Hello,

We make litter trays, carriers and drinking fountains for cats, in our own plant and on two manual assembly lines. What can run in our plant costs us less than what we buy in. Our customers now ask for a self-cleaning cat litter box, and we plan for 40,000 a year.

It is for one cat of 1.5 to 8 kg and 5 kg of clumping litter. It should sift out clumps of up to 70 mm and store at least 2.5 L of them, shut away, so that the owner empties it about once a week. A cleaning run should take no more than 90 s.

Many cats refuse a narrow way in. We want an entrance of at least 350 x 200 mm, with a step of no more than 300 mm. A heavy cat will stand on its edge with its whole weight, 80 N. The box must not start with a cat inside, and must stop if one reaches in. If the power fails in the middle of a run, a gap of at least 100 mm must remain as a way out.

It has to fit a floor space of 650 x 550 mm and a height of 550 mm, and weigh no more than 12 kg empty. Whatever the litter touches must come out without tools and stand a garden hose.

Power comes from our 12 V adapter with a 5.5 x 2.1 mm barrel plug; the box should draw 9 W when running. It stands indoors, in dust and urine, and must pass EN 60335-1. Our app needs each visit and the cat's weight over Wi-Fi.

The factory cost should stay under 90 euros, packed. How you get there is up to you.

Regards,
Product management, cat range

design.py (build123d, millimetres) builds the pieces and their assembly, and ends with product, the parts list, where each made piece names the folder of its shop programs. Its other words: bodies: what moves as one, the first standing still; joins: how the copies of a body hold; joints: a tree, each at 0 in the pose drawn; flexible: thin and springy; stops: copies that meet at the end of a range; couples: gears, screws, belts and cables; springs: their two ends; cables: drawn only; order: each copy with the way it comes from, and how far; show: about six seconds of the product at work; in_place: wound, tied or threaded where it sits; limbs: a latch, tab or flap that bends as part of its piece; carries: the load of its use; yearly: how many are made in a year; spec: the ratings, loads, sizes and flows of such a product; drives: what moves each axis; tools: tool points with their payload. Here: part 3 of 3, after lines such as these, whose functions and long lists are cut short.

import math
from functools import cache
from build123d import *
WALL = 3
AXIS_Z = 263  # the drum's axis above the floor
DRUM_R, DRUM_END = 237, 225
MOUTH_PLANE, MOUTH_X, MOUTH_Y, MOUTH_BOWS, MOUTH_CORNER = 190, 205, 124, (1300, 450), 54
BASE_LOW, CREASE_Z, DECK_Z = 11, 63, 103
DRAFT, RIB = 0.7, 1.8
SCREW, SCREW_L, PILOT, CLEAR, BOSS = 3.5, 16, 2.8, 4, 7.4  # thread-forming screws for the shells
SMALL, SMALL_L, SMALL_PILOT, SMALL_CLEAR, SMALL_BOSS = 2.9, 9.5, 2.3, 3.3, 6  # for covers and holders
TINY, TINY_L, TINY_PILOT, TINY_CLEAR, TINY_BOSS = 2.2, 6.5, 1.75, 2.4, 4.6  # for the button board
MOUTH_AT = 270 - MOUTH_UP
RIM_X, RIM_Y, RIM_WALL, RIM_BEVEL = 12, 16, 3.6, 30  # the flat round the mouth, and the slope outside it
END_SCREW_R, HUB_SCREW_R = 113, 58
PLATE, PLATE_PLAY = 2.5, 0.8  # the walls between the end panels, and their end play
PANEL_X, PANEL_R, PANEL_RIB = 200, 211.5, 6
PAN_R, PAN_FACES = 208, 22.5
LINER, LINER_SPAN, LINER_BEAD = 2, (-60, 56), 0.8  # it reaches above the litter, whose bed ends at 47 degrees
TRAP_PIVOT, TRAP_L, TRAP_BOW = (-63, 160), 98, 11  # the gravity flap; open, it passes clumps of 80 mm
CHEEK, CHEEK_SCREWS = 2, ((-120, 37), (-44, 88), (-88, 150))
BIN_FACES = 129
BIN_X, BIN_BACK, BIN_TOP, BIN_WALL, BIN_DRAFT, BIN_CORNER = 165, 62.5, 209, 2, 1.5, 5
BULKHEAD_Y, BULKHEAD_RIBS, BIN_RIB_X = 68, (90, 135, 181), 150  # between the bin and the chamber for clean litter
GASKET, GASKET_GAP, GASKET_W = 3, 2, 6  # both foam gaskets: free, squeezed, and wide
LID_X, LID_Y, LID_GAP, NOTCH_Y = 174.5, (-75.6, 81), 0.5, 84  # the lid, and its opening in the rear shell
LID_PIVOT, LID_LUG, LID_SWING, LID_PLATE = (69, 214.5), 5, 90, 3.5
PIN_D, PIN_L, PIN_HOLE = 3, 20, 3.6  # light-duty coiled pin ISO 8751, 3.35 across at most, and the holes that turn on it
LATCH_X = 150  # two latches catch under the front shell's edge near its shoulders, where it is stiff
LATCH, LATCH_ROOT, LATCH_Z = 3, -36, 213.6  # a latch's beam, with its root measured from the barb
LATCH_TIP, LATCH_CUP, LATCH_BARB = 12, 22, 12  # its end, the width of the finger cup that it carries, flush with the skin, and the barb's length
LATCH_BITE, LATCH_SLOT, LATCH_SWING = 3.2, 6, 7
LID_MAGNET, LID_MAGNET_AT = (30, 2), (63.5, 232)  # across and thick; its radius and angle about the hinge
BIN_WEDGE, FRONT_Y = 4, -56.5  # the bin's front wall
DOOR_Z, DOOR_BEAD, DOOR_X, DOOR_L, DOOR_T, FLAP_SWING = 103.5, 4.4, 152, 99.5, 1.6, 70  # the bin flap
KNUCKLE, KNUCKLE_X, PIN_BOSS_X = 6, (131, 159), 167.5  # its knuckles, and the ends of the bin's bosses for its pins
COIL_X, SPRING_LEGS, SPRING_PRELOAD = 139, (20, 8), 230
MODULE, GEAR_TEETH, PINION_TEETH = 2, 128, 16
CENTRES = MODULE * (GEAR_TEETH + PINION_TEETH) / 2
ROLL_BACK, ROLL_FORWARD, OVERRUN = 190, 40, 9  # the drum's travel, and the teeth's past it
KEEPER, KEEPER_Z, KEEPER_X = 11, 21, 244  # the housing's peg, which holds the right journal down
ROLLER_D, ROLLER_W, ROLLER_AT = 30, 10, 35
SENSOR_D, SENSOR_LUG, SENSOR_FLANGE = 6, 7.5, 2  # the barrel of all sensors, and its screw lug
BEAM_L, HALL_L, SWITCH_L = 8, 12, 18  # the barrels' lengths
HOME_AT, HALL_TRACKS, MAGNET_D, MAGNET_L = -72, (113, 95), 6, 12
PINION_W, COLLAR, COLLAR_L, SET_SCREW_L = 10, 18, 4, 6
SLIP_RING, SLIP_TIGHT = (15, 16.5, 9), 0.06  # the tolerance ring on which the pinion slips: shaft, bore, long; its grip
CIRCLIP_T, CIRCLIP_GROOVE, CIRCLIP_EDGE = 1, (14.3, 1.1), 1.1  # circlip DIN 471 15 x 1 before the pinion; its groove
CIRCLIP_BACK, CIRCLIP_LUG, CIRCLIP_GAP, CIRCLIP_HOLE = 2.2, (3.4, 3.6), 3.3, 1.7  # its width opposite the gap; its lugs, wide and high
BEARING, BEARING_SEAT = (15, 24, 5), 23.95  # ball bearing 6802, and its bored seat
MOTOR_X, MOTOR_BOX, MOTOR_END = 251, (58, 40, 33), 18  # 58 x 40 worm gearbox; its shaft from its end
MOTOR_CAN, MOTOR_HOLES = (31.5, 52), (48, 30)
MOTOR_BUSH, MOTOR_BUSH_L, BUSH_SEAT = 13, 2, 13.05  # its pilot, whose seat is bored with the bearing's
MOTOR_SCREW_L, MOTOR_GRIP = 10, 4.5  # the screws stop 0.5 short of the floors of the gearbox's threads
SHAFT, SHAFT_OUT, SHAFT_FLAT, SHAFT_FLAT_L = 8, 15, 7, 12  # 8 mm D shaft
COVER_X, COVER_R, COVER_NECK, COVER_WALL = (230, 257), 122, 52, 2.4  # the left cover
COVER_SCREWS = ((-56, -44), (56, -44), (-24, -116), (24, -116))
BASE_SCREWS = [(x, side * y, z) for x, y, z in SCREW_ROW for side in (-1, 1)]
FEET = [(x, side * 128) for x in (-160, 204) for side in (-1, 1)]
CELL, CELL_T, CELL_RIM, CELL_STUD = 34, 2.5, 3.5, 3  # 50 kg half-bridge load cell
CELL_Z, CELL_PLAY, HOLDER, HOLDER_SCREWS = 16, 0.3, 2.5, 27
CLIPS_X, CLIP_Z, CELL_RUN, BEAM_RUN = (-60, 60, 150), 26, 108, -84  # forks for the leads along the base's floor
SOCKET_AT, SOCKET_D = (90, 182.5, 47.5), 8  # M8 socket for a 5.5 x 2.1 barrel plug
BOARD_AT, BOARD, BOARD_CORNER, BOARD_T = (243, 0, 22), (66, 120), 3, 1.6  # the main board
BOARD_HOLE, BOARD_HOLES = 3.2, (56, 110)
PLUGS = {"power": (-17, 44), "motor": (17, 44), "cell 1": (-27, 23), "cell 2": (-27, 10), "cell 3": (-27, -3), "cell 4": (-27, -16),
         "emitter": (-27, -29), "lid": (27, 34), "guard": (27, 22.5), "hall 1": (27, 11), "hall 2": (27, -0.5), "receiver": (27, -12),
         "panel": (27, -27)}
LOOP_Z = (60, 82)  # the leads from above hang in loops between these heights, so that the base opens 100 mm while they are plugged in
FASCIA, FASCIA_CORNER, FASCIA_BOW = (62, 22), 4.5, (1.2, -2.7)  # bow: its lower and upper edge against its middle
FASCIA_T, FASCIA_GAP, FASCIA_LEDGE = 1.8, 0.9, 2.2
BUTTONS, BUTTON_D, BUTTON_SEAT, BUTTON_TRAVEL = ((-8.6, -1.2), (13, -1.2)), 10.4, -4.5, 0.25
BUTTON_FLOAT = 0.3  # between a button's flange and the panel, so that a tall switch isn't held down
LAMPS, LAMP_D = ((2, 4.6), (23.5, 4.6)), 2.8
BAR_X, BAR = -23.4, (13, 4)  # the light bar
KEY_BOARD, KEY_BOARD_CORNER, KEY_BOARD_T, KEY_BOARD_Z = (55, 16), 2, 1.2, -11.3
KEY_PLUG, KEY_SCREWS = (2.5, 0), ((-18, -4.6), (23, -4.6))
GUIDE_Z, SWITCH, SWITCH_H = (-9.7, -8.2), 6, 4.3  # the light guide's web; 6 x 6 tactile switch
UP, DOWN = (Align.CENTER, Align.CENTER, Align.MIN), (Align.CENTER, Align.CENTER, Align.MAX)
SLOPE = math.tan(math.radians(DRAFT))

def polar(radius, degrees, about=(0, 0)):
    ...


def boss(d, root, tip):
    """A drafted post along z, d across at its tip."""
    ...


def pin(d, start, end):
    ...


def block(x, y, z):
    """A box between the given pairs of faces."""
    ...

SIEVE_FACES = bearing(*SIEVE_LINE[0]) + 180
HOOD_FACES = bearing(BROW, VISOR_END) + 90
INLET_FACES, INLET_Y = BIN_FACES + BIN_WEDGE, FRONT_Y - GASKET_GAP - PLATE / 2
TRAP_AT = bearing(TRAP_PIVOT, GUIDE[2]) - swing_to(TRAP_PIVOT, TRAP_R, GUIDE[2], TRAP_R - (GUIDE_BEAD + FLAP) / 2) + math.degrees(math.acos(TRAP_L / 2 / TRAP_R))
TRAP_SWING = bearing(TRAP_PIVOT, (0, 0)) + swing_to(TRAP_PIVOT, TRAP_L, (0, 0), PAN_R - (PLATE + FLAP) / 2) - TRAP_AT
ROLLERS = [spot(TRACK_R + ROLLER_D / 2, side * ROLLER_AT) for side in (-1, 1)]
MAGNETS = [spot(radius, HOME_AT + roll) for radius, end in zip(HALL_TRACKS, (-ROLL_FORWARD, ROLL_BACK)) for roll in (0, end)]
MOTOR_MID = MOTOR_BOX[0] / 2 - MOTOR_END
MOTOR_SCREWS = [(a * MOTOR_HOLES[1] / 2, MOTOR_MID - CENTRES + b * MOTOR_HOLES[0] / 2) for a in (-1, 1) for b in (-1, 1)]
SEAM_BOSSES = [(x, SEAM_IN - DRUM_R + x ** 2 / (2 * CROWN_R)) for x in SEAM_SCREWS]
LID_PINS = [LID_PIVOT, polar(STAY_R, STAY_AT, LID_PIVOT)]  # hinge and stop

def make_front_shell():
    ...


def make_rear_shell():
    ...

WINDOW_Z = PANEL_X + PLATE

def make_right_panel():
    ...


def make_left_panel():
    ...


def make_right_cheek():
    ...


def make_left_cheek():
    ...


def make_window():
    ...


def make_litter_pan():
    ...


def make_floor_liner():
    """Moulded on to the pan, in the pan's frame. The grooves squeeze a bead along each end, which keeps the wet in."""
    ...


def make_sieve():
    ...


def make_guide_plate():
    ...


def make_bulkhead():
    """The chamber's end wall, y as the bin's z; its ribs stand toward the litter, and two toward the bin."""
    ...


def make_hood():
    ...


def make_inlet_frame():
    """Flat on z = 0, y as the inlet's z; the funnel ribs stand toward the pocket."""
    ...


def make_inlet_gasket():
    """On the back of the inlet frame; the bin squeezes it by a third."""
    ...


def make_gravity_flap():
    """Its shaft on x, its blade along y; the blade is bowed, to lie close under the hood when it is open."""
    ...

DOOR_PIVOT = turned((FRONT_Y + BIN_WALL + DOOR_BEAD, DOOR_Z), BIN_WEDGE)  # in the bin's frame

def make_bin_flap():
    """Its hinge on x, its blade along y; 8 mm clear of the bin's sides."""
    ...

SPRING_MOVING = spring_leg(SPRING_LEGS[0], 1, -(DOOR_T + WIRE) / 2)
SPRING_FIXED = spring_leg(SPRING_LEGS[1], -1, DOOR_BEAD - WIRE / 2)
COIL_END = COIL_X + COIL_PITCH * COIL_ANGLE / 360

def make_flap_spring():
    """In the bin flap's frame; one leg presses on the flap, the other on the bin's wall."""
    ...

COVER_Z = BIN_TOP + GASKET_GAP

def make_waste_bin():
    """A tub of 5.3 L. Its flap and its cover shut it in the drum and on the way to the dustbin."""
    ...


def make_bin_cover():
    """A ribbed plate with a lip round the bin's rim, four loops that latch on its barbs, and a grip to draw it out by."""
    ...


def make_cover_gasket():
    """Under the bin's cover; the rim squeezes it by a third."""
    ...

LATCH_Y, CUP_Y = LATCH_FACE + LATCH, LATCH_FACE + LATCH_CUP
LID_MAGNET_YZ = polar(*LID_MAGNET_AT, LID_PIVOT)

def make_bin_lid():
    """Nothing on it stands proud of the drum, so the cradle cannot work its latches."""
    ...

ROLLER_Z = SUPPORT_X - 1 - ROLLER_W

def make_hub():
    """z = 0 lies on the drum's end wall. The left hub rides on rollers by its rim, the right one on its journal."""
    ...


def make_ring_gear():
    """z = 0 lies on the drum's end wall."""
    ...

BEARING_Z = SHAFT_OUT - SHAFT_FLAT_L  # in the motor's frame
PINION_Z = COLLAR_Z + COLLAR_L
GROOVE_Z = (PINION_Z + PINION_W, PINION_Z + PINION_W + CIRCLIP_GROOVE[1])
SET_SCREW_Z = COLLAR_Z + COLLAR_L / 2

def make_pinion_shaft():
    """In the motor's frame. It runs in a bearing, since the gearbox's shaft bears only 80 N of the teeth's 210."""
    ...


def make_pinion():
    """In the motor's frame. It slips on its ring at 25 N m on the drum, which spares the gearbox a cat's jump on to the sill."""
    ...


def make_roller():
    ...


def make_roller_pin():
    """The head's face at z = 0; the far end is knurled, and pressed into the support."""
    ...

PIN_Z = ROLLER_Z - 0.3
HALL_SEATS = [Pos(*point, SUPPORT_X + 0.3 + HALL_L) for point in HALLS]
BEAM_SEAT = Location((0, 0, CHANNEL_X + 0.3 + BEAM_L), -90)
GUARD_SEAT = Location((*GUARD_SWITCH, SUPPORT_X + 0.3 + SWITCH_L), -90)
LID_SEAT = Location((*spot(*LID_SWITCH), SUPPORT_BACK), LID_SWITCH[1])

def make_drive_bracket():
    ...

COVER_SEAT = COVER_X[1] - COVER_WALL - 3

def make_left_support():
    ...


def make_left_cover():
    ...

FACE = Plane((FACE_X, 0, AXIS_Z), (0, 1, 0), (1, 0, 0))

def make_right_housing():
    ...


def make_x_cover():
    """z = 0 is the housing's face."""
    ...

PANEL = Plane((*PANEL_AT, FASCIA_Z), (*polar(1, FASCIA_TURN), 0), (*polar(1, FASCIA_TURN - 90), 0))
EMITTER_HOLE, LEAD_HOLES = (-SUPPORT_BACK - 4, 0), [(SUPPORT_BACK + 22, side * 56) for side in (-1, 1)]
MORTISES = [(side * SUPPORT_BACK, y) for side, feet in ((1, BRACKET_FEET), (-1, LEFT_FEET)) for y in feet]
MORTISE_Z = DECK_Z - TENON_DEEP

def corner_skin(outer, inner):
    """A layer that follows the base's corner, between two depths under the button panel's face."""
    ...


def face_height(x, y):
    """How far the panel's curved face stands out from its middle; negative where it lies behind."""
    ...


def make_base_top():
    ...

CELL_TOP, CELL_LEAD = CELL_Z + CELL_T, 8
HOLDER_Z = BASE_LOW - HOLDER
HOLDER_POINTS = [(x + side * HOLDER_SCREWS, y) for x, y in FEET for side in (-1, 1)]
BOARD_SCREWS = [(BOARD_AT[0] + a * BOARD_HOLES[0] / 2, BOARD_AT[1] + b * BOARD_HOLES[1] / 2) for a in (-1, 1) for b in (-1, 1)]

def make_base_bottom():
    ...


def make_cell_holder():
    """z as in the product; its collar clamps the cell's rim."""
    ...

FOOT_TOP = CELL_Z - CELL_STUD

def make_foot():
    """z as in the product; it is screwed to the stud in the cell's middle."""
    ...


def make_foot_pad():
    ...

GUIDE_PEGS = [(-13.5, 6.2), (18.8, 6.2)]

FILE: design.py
def make_button_panel():
    with BuildPart() as posts:
        with Locations(*BUTTONS):
            add(boss(BUTTON_D + 3, 2, BUTTON_SEAT + BUTTON_FLOAT))
        with Locations(*KEY_SCREWS):
            add(boss(TINY_BOSS, 2, KEY_BOARD_Z))
        with Locations(*GUIDE_PEGS):
            add(boss(2.4, 2, GUIDE_Z[1] + 0.1))
        add(corner_skin(FASCIA_T / 2, 20), mode=Mode.INTERSECT)
    with BuildPart() as panel:
        add(corner_skin(0, FASCIA_T))
        with BuildSketch():
            RectangleRounded(*FASCIA, FASCIA_CORNER)
        extrude(amount=20, both=True, mode=Mode.INTERSECT)
        add(posts.part)
        with BuildSketch():
            with Locations(*LAMPS):
                Circle(LAMP_D / 2 + 0.1)
            with Locations((BAR_X, 0)):
                SlotOverall(BAR[0] + 0.3, BAR[1] + 0.3, rotation=90)
        extrude(amount=8, both=True, mode=Mode.SUBTRACT)
        with Locations(*BUTTONS):
            add(boss(BUTTON_D + 0.3, BUTTON_SEAT, 2), mode=Mode.SUBTRACT)
        add([Pos(x, y) * boss(TINY_PILOT - 0.15, KEY_BOARD_Z, face_height(x, y) - FASCIA_T + 0.2) for x, y in KEY_SCREWS], mode=Mode.SUBTRACT)
    return panel.part


SWITCH_TOP = KEY_BOARD_Z + SWITCH_H


def make_button():
    with BuildPart() as button:
        add(boss(BUTTON_D - 0.1, BUTTON_SEAT, 0.2))
        fillet(button.edges().sort_by(Axis.Z)[-1], 0.8)
        add(pin(BUTTON_D + 2, BUTTON_SEAT - 1, BUTTON_SEAT))
        add(boss(BUTTON_D - 2.8, BUTTON_SEAT - 1, -1.2), mode=Mode.SUBTRACT)
        add(boss(2.4, -1.2, SWITCH_TOP))
    return button.part


def make_light_guide():
    """A light bar and two lamp pipes on one web, which stands on the board."""
    low, high = GUIDE_Z
    with BuildPart() as guide:
        add(block((BAR_X - 2.4, LAMPS[1][0] + 2.2), (2.6, 7.6), GUIDE_Z))
        add(block((BAR_X - 2.4, BAR_X + 2.4), (-7, 7.6), GUIDE_Z))
        for x, y in LAMPS:
            with Locations((x, y)):
                add(boss(LAMP_D - 0.2, high, face_height(x, y) - 0.1))
        with BuildPart() as bar:
            with BuildSketch(Plane.XY.offset(high)):
                with Locations((BAR_X, 0)):
                    SlotOverall(*BAR, rotation=90)
            extrude(amount=9, taper=DRAFT)
            add(corner_skin(0, 20), mode=Mode.INTERSECT)
        with Locations(*GUIDE_PEGS, (BAR_X, -6)):
            add(pin(1.8, KEY_BOARD_Z, low))
    return guide.part


def make_button_board():
    with BuildPart() as board:
        with BuildSketch():
            RectangleRounded(*KEY_BOARD, KEY_BOARD_CORNER)
            with Locations(*KEY_SCREWS):
                Circle(TINY_CLEAR / 2, mode=Mode.SUBTRACT)
        extrude(amount=KEY_BOARD_T)
    return board.part


def make_main_board():
    with BuildPart() as board:
        with BuildSketch():
            RectangleRounded(*BOARD, BOARD_CORNER)
            with GridLocations(*BOARD_HOLES, 2, 2):
                Circle(BOARD_HOLE / 2, mode=Mode.SUBTRACT)
        extrude(amount=BOARD_T)
    return board.part


# ================================================================ Bought parts
def make_pan_screw(d, length, pointed=True):
    head, high, point = (1.89 * d, 0.83 * d, 0.8 * d) if pointed else {3: (5.6, 2.4, 0.35), 4: (8, 3.1, 0.48)}[d]
    with BuildPart() as screw:
        with BuildSketch(Plane.XZ):
            Polygon((0, -length), (0.1 * d if pointed else d / 2 - point, -length), (d / 2, point - length), (d / 2, 0),
                    (head / 2, 0), (head / 2, 0.55 * high), (head / 3, high), (0, high), align=None)
        revolve(axis=Axis.Z)
        with BuildSketch(Plane.XY.offset(high)):
            for turn in (0, 90):
                Rectangle(head / 2, d / 4, rotation=turn)
        extrude(amount=-0.6 * high, mode=Mode.SUBTRACT)
    return screw.part


def make_set_screw():
    with BuildPart() as screw:
        Cylinder(1.5, SET_SCREW_L, align=DOWN)
        chamfer(screw.edges().sort_by(Axis.Z)[0], 0.35)
        with BuildSketch():
            RegularPolygon(0.75, 6, major_radius=False)
        extrude(amount=-2, mode=Mode.SUBTRACT)
    return screw.part


def make_bearing_ring(outer):
    bore, outside, width = BEARING
    with BuildPart() as ring:
        Cylinder(outside / 2 if outer else 8.95, width, align=UP)
        Cylinder(9 if outer else bore / 2, width, align=UP, mode=Mode.SUBTRACT)
    return ring.part


def make_gearbox():
    """The mounting face lies on z = 0, the motor at -x."""
    with BuildPart() as gearbox:
        with BuildSketch():
            with Locations((-MOTOR_MID, 0)):
                RectangleRounded(*MOTOR_BOX[:2], 3)
        extrude(amount=-MOTOR_BOX[2])
        Cylinder(MOTOR_BUSH / 2, MOTOR_BUSH_L, align=UP)
        chamfer(gearbox.edges().sort_by(Axis.Z)[-1], 0.3)
        add(pin(SHAFT + 0.1, -MOTOR_BOX[2], MOTOR_BUSH_L), mode=Mode.SUBTRACT)
        with Locations(*MOTOR_TAPS):
            add(pin(4, -6, 0), mode=Mode.SUBTRACT)
    return gearbox.part


MOTOR_TAPS = [(a * MOTOR_HOLES[0] / 2 - MOTOR_MID, b * MOTOR_HOLES[1] / 2) for a in (-1, 1) for b in (-1, 1)]
MOTOR_BACK = MOTOR_END - MOTOR_BOX[0] - MOTOR_CAN[1]


def make_motor_can():
    with BuildPart() as can:
        with Locations(Location((MOTOR_BACK, 0, -MOTOR_BOX[2] / 2), (0, 90, 0))):
            Cylinder(MOTOR_CAN[0] / 2, MOTOR_CAN[1], align=UP)
            fillet(can.faces().sort_by(Axis.X)[0].edges(), 1.5)
            Cylinder(6.3, 2.4, align=DOWN)  # rear bearing
    return can.part


def make_motor_tags():
    with BuildPart() as tags:
        with Locations(*[(MOTOR_BACK - 4, side * 10.4, -MOTOR_BOX[2] / 2) for side in (-1, 1)]):
            Box(8, 0.5, 2.8)
            Cylinder(0.6, 3, rotation=(90, 0, 0), mode=Mode.SUBTRACT)
    return tags.part


TIE_AT, TIE_LEADS = MOTOR_BACK + 18, MOTOR_CAN[0] / 2 + 1

def make_cable_tie():
    """Round the motor's can and its two leads, which it relieves."""
    with BuildPart() as tie:
        with BuildSketch() as strap:
            for grow, mode in ((1.2, Mode.ADD), (0, Mode.SUBTRACT)):
                can, leads = MOTOR_CAN[0] / 2 + grow, 2 + grow
                slant = math.degrees(math.acos((can - leads) / TIE_LEADS))
                with BuildSketch(mode=mode):
                    Circle(can)
                    with Locations((TIE_LEADS, 0)):
                        Circle(leads)
                    Polygon(polar(can, -slant), polar(leads, -slant, (TIE_LEADS, 0)), polar(leads, slant, (TIE_LEADS, 0)), polar(can, slant), align=None)
        extrude(amount=1.8, both=True)
        with Locations((-MOTOR_CAN[0] / 2, 0)):
            Box(4.6, 6.4, 6.2, align=(Align.MAX, Align.CENTER, Align.CENTER))
    return tie.part


def make_motor_shaft():
    with BuildPart() as shaft:
        add(pin(SHAFT, -MOTOR_BOX[2], SHAFT_OUT))
        chamfer(shaft.edges().filter_by(GeomType.CIRCLE), 0.4)
        add(block((SHAFT_FLAT - SHAFT / 2, SHAFT), (-SHAFT, SHAFT), (SHAFT_OUT - SHAFT_FLAT_L, SHAFT_OUT)), mode=Mode.SUBTRACT)
    return shaft.part


def make_load_cell():
    """A steel plate whose tongue carries the gauges and a tapped stud."""
    with BuildPart() as cell:
        with BuildSketch():
            RectangleRounded(CELL, CELL, 3)
            RectangleRounded(CELL - 2 * CELL_RIM - 2, CELL - 2 * CELL_RIM - 2, 2, mode=Mode.SUBTRACT)
            with Locations((-10, 0)):
                RectangleRounded(24, 11, 2, align=(Align.MIN, Align.CENTER))
        extrude(amount=CELL_T)
        Cylinder(4.5, CELL_STUD, align=DOWN)
        add(pin(3, -CELL_STUD, CELL_T), mode=Mode.SUBTRACT)
    return cell.part


def make_sensor(length):
    """A barrel on a flange, whose lug takes one screw."""
    with BuildPart() as sensor:
        Cylinder(SENSOR_D / 2, length, align=DOWN)
        chamfer(sensor.edges().sort_by(Axis.Z)[0], 0.4)
        with BuildSketch():
            with Locations((0, SENSOR_LUG / 2)):
                SlotCenterToCenter(SENSOR_LUG, SENSOR_D + 2, rotation=90)
            with Locations((0, SENSOR_LUG)):
                Circle(SMALL_CLEAR / 2, mode=Mode.SUBTRACT)
        extrude(amount=SENSOR_FLANGE)
    return sensor.part


def make_rod(d, length):
    with BuildPart() as rod:
        Cylinder(d / 2, length, align=UP)
        chamfer(rod.edges().filter_by(GeomType.CIRCLE), 0.25)
    return rod.part


def make_coiled_pin():
    with BuildPart() as tube:
        Cylinder(PIN_D / 2, PIN_L, align=UP)
        chamfer(tube.edges().filter_by(GeomType.CIRCLE), 0.2)
        Cylinder(PIN_D / 2 - 0.4, PIN_L, align=UP, mode=Mode.SUBTRACT)
    return tube.part


def make_slip_ring():
    shaft, bore, long = SLIP_RING
    with BuildPart() as ring:
        Cylinder((bore + SLIP_TIGHT) / 2, long, align=UP)
        Cylinder((shaft - SLIP_TIGHT) / 2, long, align=UP, mode=Mode.SUBTRACT)
        add(block((-0.75, 0.75), (0, bore), (0, long)), mode=Mode.SUBTRACT)
    return ring.part


def make_circlip():
    """DIN 471, as it lies in its groove; it thins toward its lugs."""
    (wide, high), inner = CIRCLIP_LUG, CIRCLIP_GROOVE[0] / 2
    across = (CIRCLIP_GAP + wide) / 2
    down = math.sqrt((inner + high - CIRCLIP_HOLE) ** 2 - across ** 2)
    with BuildPart() as clip:
        with BuildSketch() as outline:
            with Locations((0, 0.2 * CIRCLIP_BACK)):
                Circle(inner + 0.8 * CIRCLIP_BACK)
            with Locations((-across, -0.6 * inner), (across, -0.6 * inner)):
                Rectangle(wide, inner + high, align=(Align.CENTER, Align.MAX))
            Circle(inner + high, mode=Mode.INTERSECT)
            Circle(inner, mode=Mode.SUBTRACT)
            Rectangle(CIRCLIP_GAP, inner + 2 * high, align=(Align.CENTER, Align.MAX), mode=Mode.SUBTRACT)
            fillet(outline.vertices(), 0.15 * CIRCLIP_BACK)
            with Locations((-across, -down), (across, -down)):
                Circle(CIRCLIP_HOLE / 2, mode=Mode.SUBTRACT)  # for the pliers
        extrude(amount=CIRCLIP_T)
    return clip.part


def make_socket():
    """For a 5.5 x 2.1 barrel plug."""
    with BuildPart() as socket:
        add([pin(10, 0, 2), pin(SOCKET_D, -8, 0), pin(6.5, -13, -8)])
        add(pin(5.7, -7, 2), mode=Mode.SUBTRACT)
        add(pin(2, -7, 0))
    return socket.part


def make_socket_nut():
    with BuildPart() as nut:
        with BuildSketch():
            RegularPolygon(6.5, 6, major_radius=False)
            Circle(SOCKET_D / 2, mode=Mode.SUBTRACT)
        extrude(amount=4)
    return nut.part


def make_switch_body():
    with BuildPart() as body:
        Box(SWITCH, SWITCH, 3.5, align=UP)
        with GridLocations(7.5, 4.5, 2, 2):
            Box(1.6, 0.7, 0.3, align=UP)
        add(pin(3.6, 2.7 - BUTTON_TRAVEL, 3.5), mode=Mode.SUBTRACT)
    return body.part


def make_switch_plunger():
    with BuildPart() as plunger:
        add(pin(3.5, 2.7, SWITCH_H))
    return plunger.part


# ================================================================ Where the pieces stand
def facing(angle):
    return Pos(0, 0, AXIS_Z) * Rot(angle - 180, 0, 0)


FLIP = Rot(180, 0, 0)
SHELLS, BIN = facing(MOUTH_AT), facing(BIN_FACES)
RIGHT = Pos(0, 0, AXIS_Z) * Plane.YZ.location
LEFT = RIGHT * Rot(0, 180, 0)
ENDS = [RIGHT * Rot(0, 0, MOUTH_AT - 90), RIGHT * Rot(0, 0, MOUTH_AT - 90) * FLIP]
TRAP = Pos(0, TRAP_PIVOT[0], AXIS_Z + TRAP_PIVOT[1]) * Rot(TRAP_AT, 0, 0)
INLET = facing(INLET_FACES) * Pos(0, INLET_Y, 0) * Rot(90, 0, 0)
DOOR = BIN * Pos(0, *DOOR_PIVOT) * Rot(90 + BIN_WEDGE, 0, 0)
MOTOR = Plane((MOTOR_X, 0, AXIS_Z - CENTRES), (0, 0, -1), (-1, 0, 0)).location
KEYS = PANEL.location
SOCKET = Location(SOCKET_AT, (-90, 0, 0))
SOCKET_WALL = 3.3 - (SOCKET_AT[2] - 6.5 - BASE_LOW - WALL) * SLOPE
ROLLER_PLACES = [LEFT * Pos(point) for point in ROLLERS]
SENSORS = [*[RIGHT * seat for seat in (*HALL_SEATS, LID_SEAT, GUARD_SEAT, BEAM_SEAT)], LEFT * BEAM_SEAT]

if __name__ == "__main__":
    screw, small, tiny = make_pan_screw(SCREW, SCREW_L), make_pan_screw(SMALL, SMALL_L), make_pan_screw(TINY, TINY_L)
    m3, m4, coiled_pin, magnet = make_pan_screw(3, 8, False), make_pan_screw(4, MOTOR_SCREW_L, False), make_coiled_pin(), make_rod(MAGNET_D, MAGNET_L)
    hall, switch, beam_sensor = make_sensor(HALL_L), make_sensor(SWITCH_L), make_sensor(BEAM_L)
    hub, window, roller, roller_pin, button = make_hub(), make_window(), make_roller(), make_roller_pin(), make_button()
    holder, foot, pad, cell = make_cell_holder(), make_foot(), make_foot_pad(), make_load_cell()
    assembly = Compound(children=[
        SHELLS * make_front_shell(),  # Front shell-1
        SHELLS * make_rear_shell(),  # Rear shell-1
        *[SHELLS * Pos(x, y, -WALL - 1) * FLIP * screw for x, y in SEAM_BOSSES],  # Seam screw
        RIGHT * make_right_panel(),  # Right end panel-1
        RIGHT * make_left_panel(),  # Left end panel-1
        RIGHT * make_right_cheek(),  # Right cheek-1
        RIGHT * make_left_cheek(),  # Left cheek-1
        *[RIGHT * Pos(*point, side * (PANEL_X - CHEEK)) * Rot(90 + 90 * side, 0, 0) * small for side in (1, -1) for point in CHEEK_SCREWS],  # Cheek screw
        facing(PAN_FACES) * make_litter_pan(),  # Litter pan-1
        facing(PAN_FACES) * make_floor_liner(),  # Floor liner-1
        facing(SIEVE_FACES) * make_sieve(),  # Sieve-1
        BIN * make_guide_plate(),  # Guide plate-1
        BIN * Pos(0, BULKHEAD_Y, 0) * Rot(90, 0, 0) * make_bulkhead(),  # Bulkhead-1
        facing(HOOD_FACES) * make_hood(),  # Hood-1
        INLET * make_inlet_frame(),  # Inlet frame-1
        INLET * Pos(0, 0, -PLATE / 2 - GASKET) * make_inlet_gasket(),  # Inlet gasket-1
        TRAP * make_gravity_flap(),  # Gravity flap-1
        DOOR * make_bin_flap(),  # Bin flap-1
        DOOR * make_flap_spring(),  # Flap spring-1
        BIN * make_waste_bin(),  # Waste bin-1
        *[BIN * Pos(side * (PIN_BOSS_X - PIN_L), *DOOR_PIVOT) * Rot(0, side * 90, 0) * coiled_pin for side in (1, -1)],  # Flap pin
        BIN * make_bin_cover(),  # Bin cover-1
        BIN * Pos(0, 0, COVER_Z - GASKET) * make_cover_gasket(),  # Cover gasket-1
        BIN * make_bin_lid(),  # Bin lid-1
        BIN * Pos(LID_X, *LID_MAGNET_YZ) * Rot(0, -90, 0) * make_rod(*LID_MAGNET),  # Lid magnet-1
        *[BIN * Pos(side * (LID_X - LID_PLATE - 0.5), *point) * Rot(0, side * 90, 0) * coiled_pin for side in (1, -1) for point in LID_PINS],  # Lid pin
        *[end * Pos(0, 0, WINDOW_Z) * window for end in ENDS],  # Sensor window
        *[end * Pos(0, 0, DRUM_END) * hub for end in ENDS],  # Hub
        *[end * place * Pos(0, 0, DRUM_END + WALL) * screw for end in ENDS for place in PolarLocations(HUB_SCREW_R, 4, 45)],  # Hub screw
        RIGHT * Pos(0, 0, DRUM_END) * make_ring_gear(),  # Ring gear-1
        *[RIGHT * Pos(*point, z) * magnet for point, z in [*[(p, DRUM_END) for p in MAGNETS], ((0, KEEPER_Z), KEEPER_X + 2)]],  # Magnet
        *[end * place * Pos(0, 0, z) * screw for end, z in zip(ENDS, (DRUM_END + WALL, DRUM_END)) for place in PolarLocations(END_SCREW_R, 6)],  # End screw
        RIGHT * make_drive_bracket(),  # Drive bracket-1
        LEFT * make_left_support(),  # Left support-1
        *[place * Pos(0, 0, ROLLER_Z) * roller for place in ROLLER_PLACES],  # Roller
        *[place * Pos(0, 0, PIN_Z) * roller_pin for place in ROLLER_PLACES],  # Roller pin
        MOTOR * make_gearbox(),  # Worm gearbox-1
        MOTOR * make_motor_can(),  # Motor-1
        MOTOR * make_motor_tags(),  # Motor tags-1
        MOTOR * make_motor_shaft(),  # Motor shaft-1
        MOTOR * Plane((TIE_AT, 0, -MOTOR_BOX[2] / 2), (0, -1, 0), (1, 0, 0)).location * make_cable_tie(),  # Cable tie-1
        *[RIGHT * Pos(*point, MOTOR_X - MOTOR_GRIP) * FLIP * m4 for point in MOTOR_SCREWS],  # Motor screw, thread lock
        MOTOR * Pos(0, 0, BEARING_Z) * make_bearing_ring(True),  # Bearing outer ring-1
        MOTOR * Pos(0, 0, BEARING_Z) * make_bearing_ring(False),  # Bearing inner ring-1
        MOTOR * make_pinion_shaft(),  # Pinion shaft-1
        MOTOR * Pos(0, 0, PINION_Z + (PINION_W - SLIP_RING[2]) / 2) * make_slip_ring(),  # Tolerance ring-1
        MOTOR * make_pinion(),  # Pinion-1
        MOTOR * Pos(0, 0, GROOVE_Z[1] - CIRCLIP_T) * make_circlip(),  # Pinion circlip-1
        MOTOR * Pos(SHAFT_FLAT - SHAFT / 2 + SET_SCREW_L, 0, SET_SCREW_Z) * Rot(0, 90, 0) * make_set_screw(),  # Pinion screw, thread lock-1
        *[place * hall for place in SENSORS[:2]],  # Hall sensor
        *[place * switch for place in SENSORS[2:4]],  # Magnetic sensor
        SENSORS[4] * beam_sensor,  # Infrared receiver-1
        SENSORS[5] * beam_sensor,  # Infrared emitter-1
        *[place * Pos(0, SENSOR_LUG, SENSOR_FLANGE) * small for place in SENSORS],  # Sensor screw
        *[Pos(x, y, MORTISE_Z - 2.5) * FLIP * screw for x, y in MORTISES],  # Support screw
        LEFT * make_left_cover(),  # Left cover-1
        *[LEFT * Pos(*point, COVER_SEAT + COVER_WALL) * small for point in COVER_SCREWS],  # Cover screw
        Pos() * make_right_housing(),  # Right housing-1
        FACE.location * make_x_cover(),  # X cover-1
        Pos() * make_base_top(),  # Base top-1
        Pos() * make_base_bottom(),  # Base bottom-1
        *[Pos(x, y, z - 2.5) * FLIP * screw for x, y, z in BASE_SCREWS],  # Base screw
        *[Pos(x, y, CELL_Z) * cell for x, y in FEET],  # Load cell
        *[Pos(x, y) * holder for x, y in FEET],  # Cell holder
        *[Pos(x, y, HOLDER_Z) * FLIP * small for x, y in HOLDER_POINTS],  # Holder screw
        *[Pos(x, y) * foot for x, y in FEET],  # Foot
        *[Pos(x, y, FOOT_TOP - 3) * FLIP * m3 for x, y in FEET],  # Foot screw
        *[Pos(x, y) * pad for x, y in FEET],  # Foot pad
        Pos(BOARD_AT) * make_main_board(),  # Main board-1
        *[Pos(x, y, BOARD_AT[2] + BOARD_T) * small for x, y in BOARD_SCREWS],  # Board screw
        SOCKET * make_socket(),  # Power socket-1
        SOCKET * Pos(0, 0, -SOCKET_WALL) * FLIP * make_socket_nut(),  # Socket nut-1
        KEYS * make_button_panel(),  # Button panel-1
        *[KEYS * Pos(point) * button for point in BUTTONS],  # Button
        KEYS * make_light_guide(),  # Light guide-1
        KEYS * Pos(0, 0, KEY_BOARD_Z - KEY_BOARD_T) * make_button_board(),  # Button board-1
        *[KEYS * Pos(*point, KEY_BOARD_Z) * make_switch_body() for point in BUTTONS],  # Switch body
        *[KEYS * Pos(*point, KEY_BOARD_Z) * make_switch_plunger() for point in BUTTONS],  # Switch plunger
        *[KEYS * Pos(*point, KEY_BOARD_Z - KEY_BOARD_T) * FLIP * tiny for point in KEY_SCREWS],  # Panel screw
    ])


def at(frame, *point):
    return [round(v, 3) for v in (frame * Pos(*point)).position]


def way(frame, *direction):
    return [round(v, 5) for v in (frame * Pos(*direction)).position - frame.position]


def copies(name, first, last):
    return [f"{name}-{k}" for k in range(first, last + 1)]


def moulded(material, finish, *names):
    return {name: {"folder": name.lower().replace(" ", "_"), "material": material, "finish": finish} for name in names}


def joint(body, kind, on, point, axis, **more):
    return {"name": body, "type": kind, "on": on, "moves": body, "at": point, "axis": axis, **more}


def latch(k, side):
    root, tip = side * (LATCH_X + LATCH_ROOT), side * (LATCH_X + LATCH_TIP + 1)
    return {"name": f"latch {k}", "of": "Bin lid-1", "box": [[min(root, tip), LID_Y[0] - 4, LATCH_Z - 1], [max(root, tip), CUP_Y + 0.5, DRUM_R]],
            "at": at(BIN, root, LATCH_Y - LATCH / 2, LATCH_Z), "axis": way(BIN, 0, 0, side), "range": [0, LATCH_SWING]}


def put(names, direction, travel):
    return {"put": [names] if isinstance(names, str) else names, "from": direction, "travel": travel}


def lead(d, finish, *points):
    """A cable on the frame through these points."""
    legs = [Vector(b) - Vector(a) for a, b in zip(points, points[1:])]
    ways = [(a / a.length ** 2 + b / b.length ** 2).normalized() for a, b in zip((legs[0], *legs), (*legs, legs[-1]))]
    return {"d": d, "finish": finish, "through": [["frame", [round(v, 2) for v in p], [round(v, 3) for v in w]] for p, w in zip(points, ways)]}


def twin(d, apart, *points):
    """A red and a black core, side by side."""
    return [lead(d, finish, *[tuple(Vector(p) + Vector(apart) * side) for p in points]) for side, finish in ((1, RED), (-1, BLACK))]


def plug(name):
    """The last two points of a lead that ends in that plug on the main board."""
    x, y = BOARD_AT[0] + PLUGS[name][0], BOARD_AT[1] + PLUGS[name][1]
    return (x, y, BOARD_AT[2] + 14), (x, y, BOARD_AT[2] + BOARD_T)


def forks(y):
    return [(x, y, CLIP_Z) for x in (CLIPS_X[0] - 30, *CLIPS_X, CLIPS_X[-1] + 25)]


def cell_lead(k, name):
    (x, y), side = FEET[k], math.copysign(1, FEET[k][1])
    run = [(x + 40, side * 113, 28), *forks(side * CELL_RUN), (212, side * 96, 32)] if x < 0 else [(222, side * 104, 38)]
    end = plug(name)
    return lead(2, "white plastic", (x + CELL_LEAD, y, CELL_TOP), (x + CELL_LEAD, y, CELL_TOP + 7), *run, (end[0][0] + 2 + 4 * (x > 0), end[0][1] + side * 22, 46), *end)


def service_loop(hole, offset, lane, turn, name):
    """Down through a hole in the deck, along a lane in x to a turn in y, and back to its plug."""
    (low, high), (x, y) = LOOP_Z, (a + b for a, b in zip(LEAD_HOLES[hole], offset))
    side, r, (over, socket) = math.copysign(1, turn - y), (high - low) / 2, plug(name)
    hairpin = [(lane, turn - side * r * (1 - math.sin(t)), low + r * (1 + math.cos(t))) for t in (math.pi * k / 4 for k in range(5))]
    return [(x, y, DECK_Z + 10), (x, y, DECK_Z - 6), ((2 * x + lane) / 3, y + side * 9, high + 3), (lane, y + side * 32, high), *hairpin,
            ((2 * lane + over[0]) / 3, over[1] + side * 9, low - 4), (*over[:2], over[2] + 4), socket]


def motor_lead(side, finish):
    """From its tag, over the can's edge, under the tie and down through the deck."""
    middle = -MOTOR_BOX[2] / 2
    loop = [(MOTOR_BACK - 6, side * 10.4, 0), (MOTOR_BACK - 14, side * 10.4, side * 0.5), (MOTOR_BACK - 25 - 3 * side, side * 6 - 14, side * 1.5), (MOTOR_BACK - 10, -30, side * 1.2),
            *[(TIE_AT + k, -TIE_LEADS - 0.1 - 0.6 * (k != 0), side) for k in (-10, 0, 10)]]
    run = [(267, 30, 160), (266, 47, 132), *service_loop(1, (-3, -2.5), 253, -20, "motor")]
    return lead(1.8, finish, *[at(MOTOR, a, b, middle + c) for a, b, c in loop], *[(a - side * 1.1, b, c) for a, b, c in run])


def sensor_lead(k, *run):
    """From the middle of a sensor's flange, on through these points."""
    return lead(2.2, "black rubber", at(SENSORS[k], 0, 0, SENSOR_FLANGE), at(SENSORS[k], 0, 0, SENSOR_FLANGE + 4), *run)


WHITE, GREY, RED, BLACK = "white plastic", "#58595b plastic", "red plastic", "black plastic"
X, Z, LEFTWARD, DOWNWARD = [1, 0, 0], [0, 0, 1], [-1, 0, 0], [0, 0, -1]
OUT, BIN_OUT, KEYS_OUT, KEYS_IN = way(SHELLS, 0, 0, 1), way(BIN, 0, 0, 1), way(KEYS, 0, 0, 1), way(KEYS, 0, 0, -1)
TRAP_OPENS, TRAP_OPEN = round(TRAP_AT + 90), round(TRAP_SWING, 1)
GEARMOTOR = "worm gear motor 12 V 10 rpm, 3.5 N m, 58 x 40, shaft 8 mm"
TACT = "tactile switch 6 x 6 x 4.3, surface mount, 1.6 N"
SCREWS = {f"TAPPING {SCREW}x{SCREW_L}": ("Seam", "Hub", "End", "Support", "Base"), f"TAPPING {SMALL}x{SMALL_L}": ("Cover", "Holder", "Board", "Sensor"),
          f"TAPPING {TINY}x{TINY_L}": ("Panel",), "ISO7045 M3x8": ("Foot",)}
BARREL = {"material": "PBT", "finish": "black plastic", "grams": 2}
COILED = {"bought": f"coiled spring pin ISO 8751 {PIN_D} x {PIN_L}, light duty, for plastics", "material": "stainless steel 304", "finish": "stainless steel", "grams": 0.5, "flexible": True}

product = {
    "name": "Self-cleaning cat litter box robot",
    "yearly": 40000,
    "pieces": {
        **moulded("ABS", WHITE, "Front shell", "Rear shell", "Bin lid", "Left cover", "Right housing", "X cover", "Base top", "Base bottom"),
        **moulded("ABS", WHITE, "Button panel", "Button", "Cell holder"),
        **moulded("PP", GREY, "Right end panel", "Left end panel", "Right cheek", "Left cheek", "Litter pan", "Sieve", "Guide plate", "Hood"),
        **moulded("PP", GREY, "Bulkhead", "Gravity flap", "Bin flap", "Waste bin"),
        **moulded("TPE", GREY, "Floor liner"), **moulded("ABS", GREY, "Inlet frame", "Bin cover"), **moulded("ABS", BLACK, "Foot"),
        **moulded("acetal (POM)", WHITE, "Hub", "Ring gear"),
        **moulded("PA6", "#e6dcb4 plastic", "Roller"),
        **moulded("PP-GF30", "#c8c8c8 plastic", "Drive bracket", "Left support"),
        **moulded("PC", "clear", "Sensor window"), **moulded("PC", "#35e0dc plastic", "Light guide"),
        "Pinion": {"folder": "pinion", "material": "sintered steel", "finish": "steel"},
        "Pinion shaft": {"folder": "pinion_shaft", "material": "sintered steel", "finish": "steel",
                         "threads": [{"male": False, "d": 3, "pitch": 0.5, "from": [COLLAR / 2, 0, SET_SCREW_Z], "to": [SHAFT_FLAT - SHAFT / 2, 0, SET_SCREW_Z]}]},
        "Inlet gasket": {"folder": "inlet_gasket", "material": "foam", "finish": "black rubber"},
        "Cover gasket": {"folder": "cover_gasket", "material": "foam", "finish": "black rubber"},
        "Roller pin": {"folder": "roller_pin", "material": "stainless steel 304", "finish": "stainless steel"},
        "Flap spring": {"folder": "flap_spring", "material": "stainless spring steel 301", "finish": "stainless steel", "flexible": True},
        "Foot pad": {"folder": "foot_pad", "material": "rubber", "finish": "black rubber"},
        "Main board": {"folder": "main_board", "material": "FR4", "finish": "green plastic"},
        "Button board": {"folder": "button_board", "material": "FR4", "finish": "green plastic"},
        **{f"{name} screw": {"bought": size} for size, names in SCREWS.items() for name in names},
        "Cheek screw": {"bought": f"TAPPING {SMALL}x{SMALL_L}", "material": "stainless steel 304", "finish": "blackened steel"},
        "Motor screw, thread lock": {"bought": f"ISO7045 M4x{MOTOR_SCREW_L}"},
        "Pinion screw, thread lock": {"bought": f"ISO4026 M3x{SET_SCREW_L}"},
        "Bearing outer ring": {"bought": "BEARING 6802"},
        "Bearing inner ring": {"bought": "BEARING 6802"},
        "Cable tie": {"bought": "cable tie 3.6 x 200, nylon, 180 N", "material": "PA6", "finish": "black plastic", "grams": 0.8, "flexible": True},
        "Lid pin": COILED,
        "Flap pin": COILED,
        "Tolerance ring": {"bought": "tolerance ring {} x {} x {}, torque limiter, slips at 3.2 N m".format(*SLIP_RING),
                           "material": "stainless spring steel 301", "finish": "stainless steel", "grams": 1, "flexible": True},
        "Pinion circlip": {"bought": "shaft circlip DIN 471 15 x 1, groove 14.3 x 1.1",
                           "material": "spring steel", "finish": "blackened spring steel", "grams": 0.7, "flexible": True},
        "Lid magnet": {"bought": "MAGNET {}x{}".format(*LID_MAGNET)},
        "Magnet": {"bought": f"MAGNET {MAGNET_D}x{MAGNET_L}"},
        "Worm gearbox": {"bought": GEARMOTOR, "material": "zinc alloy", "finish": "zinc alloy", "grams": 230,
                         "threads": [{"male": False, "d": 4, "pitch": 0.7, "from": [x, y, 0], "to": [x, y, -6]} for x, y in MOTOR_TAPS]},
        "Motor": {"bought": GEARMOTOR, "material": "nickel steel", "finish": "nickel", "grams": 160},
        "Motor tags": {"bought": GEARMOTOR, "material": "brass", "finish": "brass", "grams": 0.22},
        "Motor shaft": {"bought": GEARMOTOR, "material": "steel", "finish": "steel", "grams": 18.7},
        "Load cell": {"bought": "half-bridge load cell 50 kg, 34 x 34 x 2.5, M3 stud", "material": "steel", "finish": "zinc steel", "grams": 17,
                      "threads": [{"male": False, "d": 3, "pitch": 0.5, "from": [0, 0, -CELL_STUD], "to": [0, 0, CELL_T]}]},
        "Hall sensor": {"bought": "unipolar Hall sensor, 6 mm barrel with screw lug, 3.3 V", **BARREL},
        "Magnetic sensor": {"bought": "omnipolar magnetoresistive sensor, on at 0.7 mT, 6 mm barrel with screw lug, 3.3 V", **BARREL},
        "Infrared emitter": {"bought": "infrared LED 940 nm, 20 mA, 0.03 W, 6 mm barrel with screw lug", **BARREL},
        "Infrared receiver": {"bought": "infrared light-barrier receiver for a 38 kHz carrier, 6 mm barrel with screw lug, 3.3 V", **BARREL},
        "Power socket": {"bought": "JACK 5.5x2.1"},
        "Socket nut": {"bought": "ISO4035 M8x1"},
        "Switch body": {"bought": TACT, "material": "PA6", "finish": "black plastic", "grams": 0.2},
        "Switch plunger": {"bought": TACT, "material": "PA6", "finish": "black plastic", "grams": 0.02},
    },
    "bodies": {
        "frame": ["Base bottom-1"],
        "drum": ["Front shell-1", "Rear shell-1", "Right end panel-1", "Left end panel-1", "Right cheek-1", "Left cheek-1", "Litter pan-1",
                 "Floor liner-1", "Sieve-1", "Guide plate-1", "Bulkhead-1", "Hood-1", "Inlet frame-1", "Inlet gasket-1", "Ring gear-1",
                 *copies("Seam screw", 1, 4), *copies("Cheek screw", 1, 6), *copies("Lid pin", 1, 4), *copies("Sensor window", 1, 2),
                 *copies("Hub", 1, 2), *copies("Hub screw", 1, 8), *copies("Magnet", 1, 4), *copies("End screw", 1, 12)],
        "pinion": ["Pinion-1", "Pinion circlip-1", "Tolerance ring-1", "Pinion shaft-1", "Motor shaft-1", "Pinion screw, thread lock-1", "Bearing inner ring-1"],
        **{f"roller {k}": [f"Roller-{k}"] for k in (1, 2)},
        "gravity flap": ["Gravity flap-1"],
        "lid": ["Bin lid-1", "Lid magnet-1"],
        "bin": ["Waste bin-1", "Bin cover-1", "Cover gasket-1", "Flap spring-1", *copies("Flap pin", 1, 2)],
        "bin flap": ["Bin flap-1"],
        **{f"button {k}": [f"Button-{k}", f"Switch plunger-{k}"] for k in (1, 2)},
    },
    "joins": [
        *[[f"Roller pin-{k}", "Left support-1", "press"] for k in (1, 2)],
        ["Bearing outer ring-1", "Drive bracket-1", "press"], ["Bearing inner ring-1", "Pinion shaft-1", "press"], ["Cable tie-1", "Motor-1", "tie"],
        ["Tolerance ring-1", "Pinion shaft-1", "press"], ["Pinion-1", "Tolerance ring-1", "press"],
        *[[f"Lid pin-{k}", "Rear shell-1", "press"] for k in range(1, 5)], *[[f"Flap pin-{k}", "Waste bin-1", "press"] for k in (1, 2)],
        *[[wall, panel, "snap"] for wall in ("Bulkhead-1", "Inlet frame-1") for panel in ("Left end panel-1", "Right end panel-1")],
        ["Floor liner-1", "Litter pan-1", "overmould"], ["Inlet gasket-1", "Inlet frame-1", "glue"],
        ["Cover gasket-1", "Bin cover-1", "glue"], ["Bin cover-1", "Waste bin-1", "snap"], ["Lid magnet-1", "Bin lid-1", "glue"],
        ["Right housing-1", "Drive bracket-1", "snap"], ["Magnet-5", "Right housing-1", "glue"],
        ["X cover-1", "Right housing-1", "snap"], ["Button panel-1", "Base top-1", "glue"],
        *[[f"Foot pad-{k}", f"Foot-{k}", "glue"] for k in range(1, 5)],
        *[[f"Switch body-{k}", "Button board-1", "solder"] for k in (1, 2)],
    ],
    "joints": [
        joint("drum", "hinge", "frame", [0, 0, AXIS_Z], LEFTWARD, range=[-ROLL_FORWARD, ROLL_BACK]),
        joint("pinion", "hinge", "frame", at(MOTOR, 0, 0, 0), LEFTWARD),
        *[joint(f"roller {k}", "hinge", "frame", at(place, 0, 0, ROLLER_Z + ROLLER_W / 2), LEFTWARD) for k, place in enumerate(ROLLER_PLACES, 1)],
        joint("gravity flap", "hinge", "drum", at(TRAP, 0, 0, 0), X, range=[0, TRAP_OPEN], holds_by="load"),  # its own weight swings it as the drum turns
        joint("lid", "hinge", "drum", at(BIN, 0, *LID_PIVOT), LEFTWARD, range=[0, LID_SWING], after={f"latch {k}": LATCH_SWING for k in (1, 2)},
              holds_by=["Bin lid-1", "Front shell-1"]),
        joint("bin", "slide", "drum", at(BIN, 0, 0, BIN_TOP), BIN_OUT, range=[0, 195], after={"lid": LID_SWING}, comes_out=True, holds_by="hand"),
        joint("bin flap", "hinge", "bin", at(DOOR, 0, 0, 0), LEFTWARD, range=[0, FLAP_SWING], holds_by="load"),  # its spring shuts it, and the clumps push it open
        *[joint(f"button {k}", "slide", "frame", at(KEYS, *point, 0), KEYS_IN, range=[0, BUTTON_TRAVEL], holds_by="hand") for k, point in enumerate(BUTTONS, 1)],
    ],
    "limbs": [latch(1, 1), latch(2, -1)],
    "stops": [
        {"joint": "gravity flap", "at": 0, "between": ["Gravity flap-1", "Guide plate-1"]},
        {"joint": "gravity flap", "at": TRAP_OPEN, "between": ["Gravity flap-1", "Hood-1"]},
        {"joint": "lid", "at": LID_SWING, "between": ["Bin lid-1", "Lid pin-2"]},
        {"joint": "bin flap", "at": 0, "between": ["Bin flap-1", "Waste bin-1"]},
    ],
    "couples": [
        {"follows": "pinion", "drive": "drum", "ratio": -GEAR_TEETH / PINION_TEETH, "between": ["Pinion-1", "Ring gear-1"]},
        *[{"follows": f"roller {k}", "drive": "drum", "between": [f"Roller-{k}", "Hub-2"], "friction": True} for k in (1, 2)],
    ],
    "springs": [{"copy": "Flap spring-1", "from": ["bin", at(DOOR, COIL_END, *SPRING_FIXED[1])], "to": ["bin flap", at(DOOR, COIL_X, *SPRING_MOVING[1])]}],
    # The worm holds the drum when the power is off. Motor and gears would give 26 N m; the bridge's current limit cuts that to 20, and the pinion slips at 25.
    "drives": [{"joint": "drum", "by": ["Worm gearbox-1", "Motor shaft-1"], "rated": 16, "peak": 20, "speed": 6.6}],
    "tools": [{"on": "Floor liner-1", "at": [0, 0, AXIS_Z - PAN_R + PLATE / 2 + LINER], "payload_kg": 5}],
    "carries": [{"on": ["Floor liner-1"], "newtons": 130}],  # a cat of 8 kg and 5 kg of litter

    # Rails: 12 V, 2 A from the adapter through the socket, a 3 A fuse and a series diode, to the H-bridge; 3.3 V, 0.5 A from the step-down converter to all else.
    # Gearmotor: DRV8870, limited to 0.94 A, on the motor plug. Its shunt's amplifier tells the ESP32-S3 of a pinch, and the drum then backs off.
    # Gates pull both of the bridge's inputs high, which brakes the motor, while the stop button (2) is pressed, the housing is off, or the beam is broken; a one-shot allows 1 s to back off.
    # Four load cells: one full bridge on the HX711; they weigh the cat, and miss the bin. Two Hall sensors, the lid's and the housing's sensor, the beam's receiver
    # and the buttons: inputs of the ESP32-S3. Lamps, beeper and the emitter's 38 kHz carrier: its outputs. The adapter and its cord stay outside.
    "cables": [
        *twin(1.8, (-2, -0.5, 0), at(SOCKET, 0, 0, -13), at(SOCKET, 0, 0, -22), (125, 132, 42), (185, 104, 45), (226, 68, 54), *plug("power")),
        motor_lead(-1, RED), motor_lead(1, BLACK),
        sensor_lead(0, (270, -107, 216), (271, -97, 175), (271, -66, 134), *service_loop(0, (0.5, -1), 279, 52, "hall 1")),
        sensor_lead(1, (270, -90, 221), (267, -86, 180), (266, -64, 138), *service_loop(0, (-3.5, -1), 273, 42, "hall 2")),
        sensor_lead(2, (261, 140, 328), (265, 120, 270), (266, 100, 190), (267, 68, 136), *service_loop(1, (0, 4), 261, -14, "lid")),
        sensor_lead(3, (276, 27, 273), (278, 39, 246), (275, 47, 190), (273, 55, 140), *service_loop(1, (3.5, 1), 267, -24, "guard")),
        sensor_lead(4, (275, -10, 257), (274, -32, 236), (272, -44, 190), (272, -51, 140), *service_loop(0, (4, 2), 285, 34, "receiver")),
        *twin(1.2, (0.6, -0.5, 0.5), at(SENSORS[5], 0, 0, SENSOR_FLANGE), (-266, 0, AXIS_Z - 1.5), (-268, 0, AXIS_Z - 8), (-264, 0, AXIS_Z - 24), (-252, 0, AXIS_Z - 50),
              (EMITTER_HOLE[0], 0, 180), (*EMITTER_HOLE, DECK_Z), (EMITTER_HOLE[0], 1, 72), (-250, 14, 60), (-248, 46, 58), (-246, 57, 48), (-244, 46, 38),
              (-238, -20, 38), (-222, -50, 38), (-180, -80, 27), *forks(BEAM_RUN), (212, -56, 42), *plug("emitter")),
        cell_lead(1, "cell 2"), cell_lead(3, "cell 1"), cell_lead(0, "cell 3"), cell_lead(2, "cell 4"),
        *twin(1.8, (1, 0, 0), at(KEYS, *KEY_PLUG, KEY_BOARD_Z - KEY_BOARD_T), at(KEYS, *KEY_PLUG, -22), (232, -128, 70), (236, -100, 60), (240, -60, 66), (243, 10, 72),
              (244, 22, 61), (245, 10, 50), (262, -20, 48), *plug("panel")),
    ],
    "order": [
        {"group": "right end", "steps": [{"put": ["Right end panel-1"]}, put("Right cheek-1", LEFTWARD, 20), put(copies("Cheek screw", 1, 3), LEFTWARD, 20)]},
        {"group": "pan", "steps": [{"put": ["Litter pan-1"]}, put("Floor liner-1", way(facing(PAN_FACES), 0, 0, -1), 230)]},
        {"group": "inlet", "steps": [{"put": ["Inlet frame-1"]}, put("Inlet gasket-1", way(INLET, 0, 0, -1), 20)]},
        {"group": "cartridge", "steps": [
            {"put": ["Left end panel-1"]}, put("Left cheek-1", X, 20), put(copies("Cheek screw", 4, 6), X, 20),
            *[put(name, X, 430) for name in ("@pan", "Sieve-1", "Guide plate-1", "Bulkhead-1", "@inlet", "Hood-1", "Gravity flap-1")], put("@right end", X, 40)]},
        {"group": "gear", "steps": [{"put": ["Ring gear-1"]}, put(copies("Magnet", 1, 4), LEFTWARD, 20)]},
        {"group": "flap", "steps": [{"put": ["Bin flap-1"]}, put("Flap spring-1", X, 40)]},
        {"group": "bin cover", "steps": [{"put": ["Bin cover-1"]}, put("Cover gasket-1", way(BIN, 0, 0, -1), 30)]},
        {"group": "bin", "steps": [
            {"put": ["Waste bin-1"]}, put("@flap", way(DOOR, 0, 1, 0), 130), put("Flap pin-1", X, 30), put("Flap pin-2", LEFTWARD, 30), put("@bin cover", BIN_OUT, 30)]},
        {"group": "lid", "steps": [{"put": ["Bin lid-1"]}, put("Lid magnet-1", X, 10)]},
        {"group": "pinion", "steps": [
            {"put": ["Pinion shaft-1"]}, put(["Bearing outer ring-1", "Bearing inner ring-1"], X, 20), put("Tolerance ring-1", LEFTWARD, 20), put("Pinion-1", LEFTWARD, 20),
            put("Pinion circlip-1", LEFTWARD, 20)]},
        {"group": "drive", "steps": [
            {"put": ["Drive bracket-1"]}, put(["Worm gearbox-1", "Motor-1", "Motor tags-1", "Motor shaft-1"], X, 40), put(copies("Motor screw, thread lock", 1, 4), LEFTWARD, 20),
            {"put": ["Cable tie-1"], "in_place": "tied"}, put("@pinion", LEFTWARD, 20), put("Pinion screw, thread lock-1", DOWNWARD, 30),
            put([*copies("Hall sensor", 1, 2), *copies("Magnetic sensor", 1, 2), "Infrared receiver-1"], X, 40), put(copies("Sensor screw", 1, 5), X, 30)]},
        {"group": "left bearing", "steps": [
            {"put": ["Left support-1"]}, put(copies("Roller", 1, 2), X, 20), put(copies("Roller pin", 1, 2), X, 30), put("Infrared emitter-1", LEFTWARD, 40),
            put("Sensor screw-6", LEFTWARD, 30)]},
        {"group": "drum", "steps": [
            {"put": ["Rear shell-1"]}, put("@cartridge", OUT, 260), put("Front shell-1", OUT, 220), put(copies("Seam screw", 1, 4), way(SHELLS, 0, 0, -1), 110),
            put("Sensor window-1", X, 40), put("Hub-1", X, 50), put("@gear", X, 30), put([*copies("Hub screw", 1, 4), *copies("End screw", 1, 6)], X, 40),
            put("Sensor window-2", LEFTWARD, 40), put("Hub-2", LEFTWARD, 50), put([*copies("Hub screw", 5, 8), *copies("End screw", 7, 12)], LEFTWARD, 40),
            put("@bin", BIN_OUT, 200), {"put": ["@lid"], "path": [way(BIN, 0, 0, 20), way(BIN, 0, -3, 0), way(BIN, 0, 0, 80)]},
            put(copies("Lid pin", 1, 2), X, 60), put(copies("Lid pin", 3, 4), LEFTWARD, 60)]},
        {"group": "housing", "steps": [{"put": ["Right housing-1"]}, put("Magnet-5", X, 60), put("X cover-1", X, 20)]},
        {"group": "key board", "steps": [{"put": ["Button board-1"]}, *[put([f"Switch body-{k}", f"Switch plunger-{k}"], KEYS_OUT, 10) for k in (1, 2)]]},
        {"group": "keys", "steps": [
            {"put": ["Button panel-1"]}, put(copies("Button", 1, 2), KEYS_IN, 20), put("Light guide-1", KEYS_IN, 20),
            put("@key board", KEYS_IN, 20), put(copies("Panel screw", 1, 2), KEYS_IN, 20)]},
        {"group": "scale", "steps": [
            {"put": ["Base bottom-1"]}, put(copies("Load cell", 1, 4), DOWNWARD, 20), put(copies("Cell holder", 1, 4), DOWNWARD, 20),
            put(copies("Holder screw", 1, 8), DOWNWARD, 20), put(copies("Foot", 1, 4), DOWNWARD, 20),
            put(copies("Foot screw", 1, 4), DOWNWARD, 20), put(copies("Foot pad", 1, 4), DOWNWARD, 10),
            put("Main board-1", Z, 60), put(copies("Board screw", 1, 4), Z, 60), put("Power socket-1", [0, 1, 0], 25), put("Socket nut-1", [0, -1, 0], 20)]},
        {"put": ["Base top-1"]}, put("@keys", KEYS_OUT, 30), put("@drive", Z, 50), put("@left bearing", Z, 50), put(copies("Support screw", 1, 4), DOWNWARD, 60),
        put("@scale", DOWNWARD, 70), put(copies("Base screw", 1, 10), DOWNWARD, 90), put("Left cover-1", LEFTWARD, 50), put(copies("Cover screw", 1, 4), LEFTWARD, 20),
        put("@drum", Z, 370), put("@housing", X, 80),  # the owner undoes these two steps, without tools, to wash the drum and wipe the cradle
    ],
    # One cleaning cycle, which takes 70 s: roll back to sift, let the clumps into the pocket, roll forward to bin them, overswing to level the litter.
    "show": [
        {"move": {"button 1": BUTTON_TRAVEL}, "seconds": 0.2}, {"move": {"button 1": 0}, "light": True, "seconds": 0.2},
        {"move": {"drum": TRAP_OPENS}, "seconds": 0.8, "steady": True},
        {"move": {"drum": TRAP_OPENS + TRAP_OPEN, "gravity flap": TRAP_OPEN}, "seconds": 0.9, "steady": True},
        {"move": {"drum": ROLL_BACK}, "seconds": 0.5, "steady": True},
        {"move": {"drum": TRAP_OPENS + TRAP_OPEN}, "seconds": 0.5, "steady": True},
        {"move": {"drum": TRAP_OPENS, "gravity flap": 0}, "seconds": 0.9, "steady": True},
        {"move": {"drum": 40, "bin flap": 55}, "seconds": 0.4, "steady": True},
        {"move": {"drum": 10, "bin flap": 0}, "seconds": 0.4, "steady": True},
        {"move": {"drum": -ROLL_FORWARD}, "seconds": 0.6, "steady": True},
        {"move": {"drum": 0}, "seconds": 0.6},
    ],
    "spec": {"size": [580, 480, 500], "grams": 9000, "volts": 12, "watts": 9,
             "loads": [{"on": "Front shell-1", "newtons": 80, "way": DOWNWARD, "at": at(SHELLS, 0, -MOUTH_Y - RIM_X / 2, MOUTH_PLANE)}]},  # the cat on the sill
}
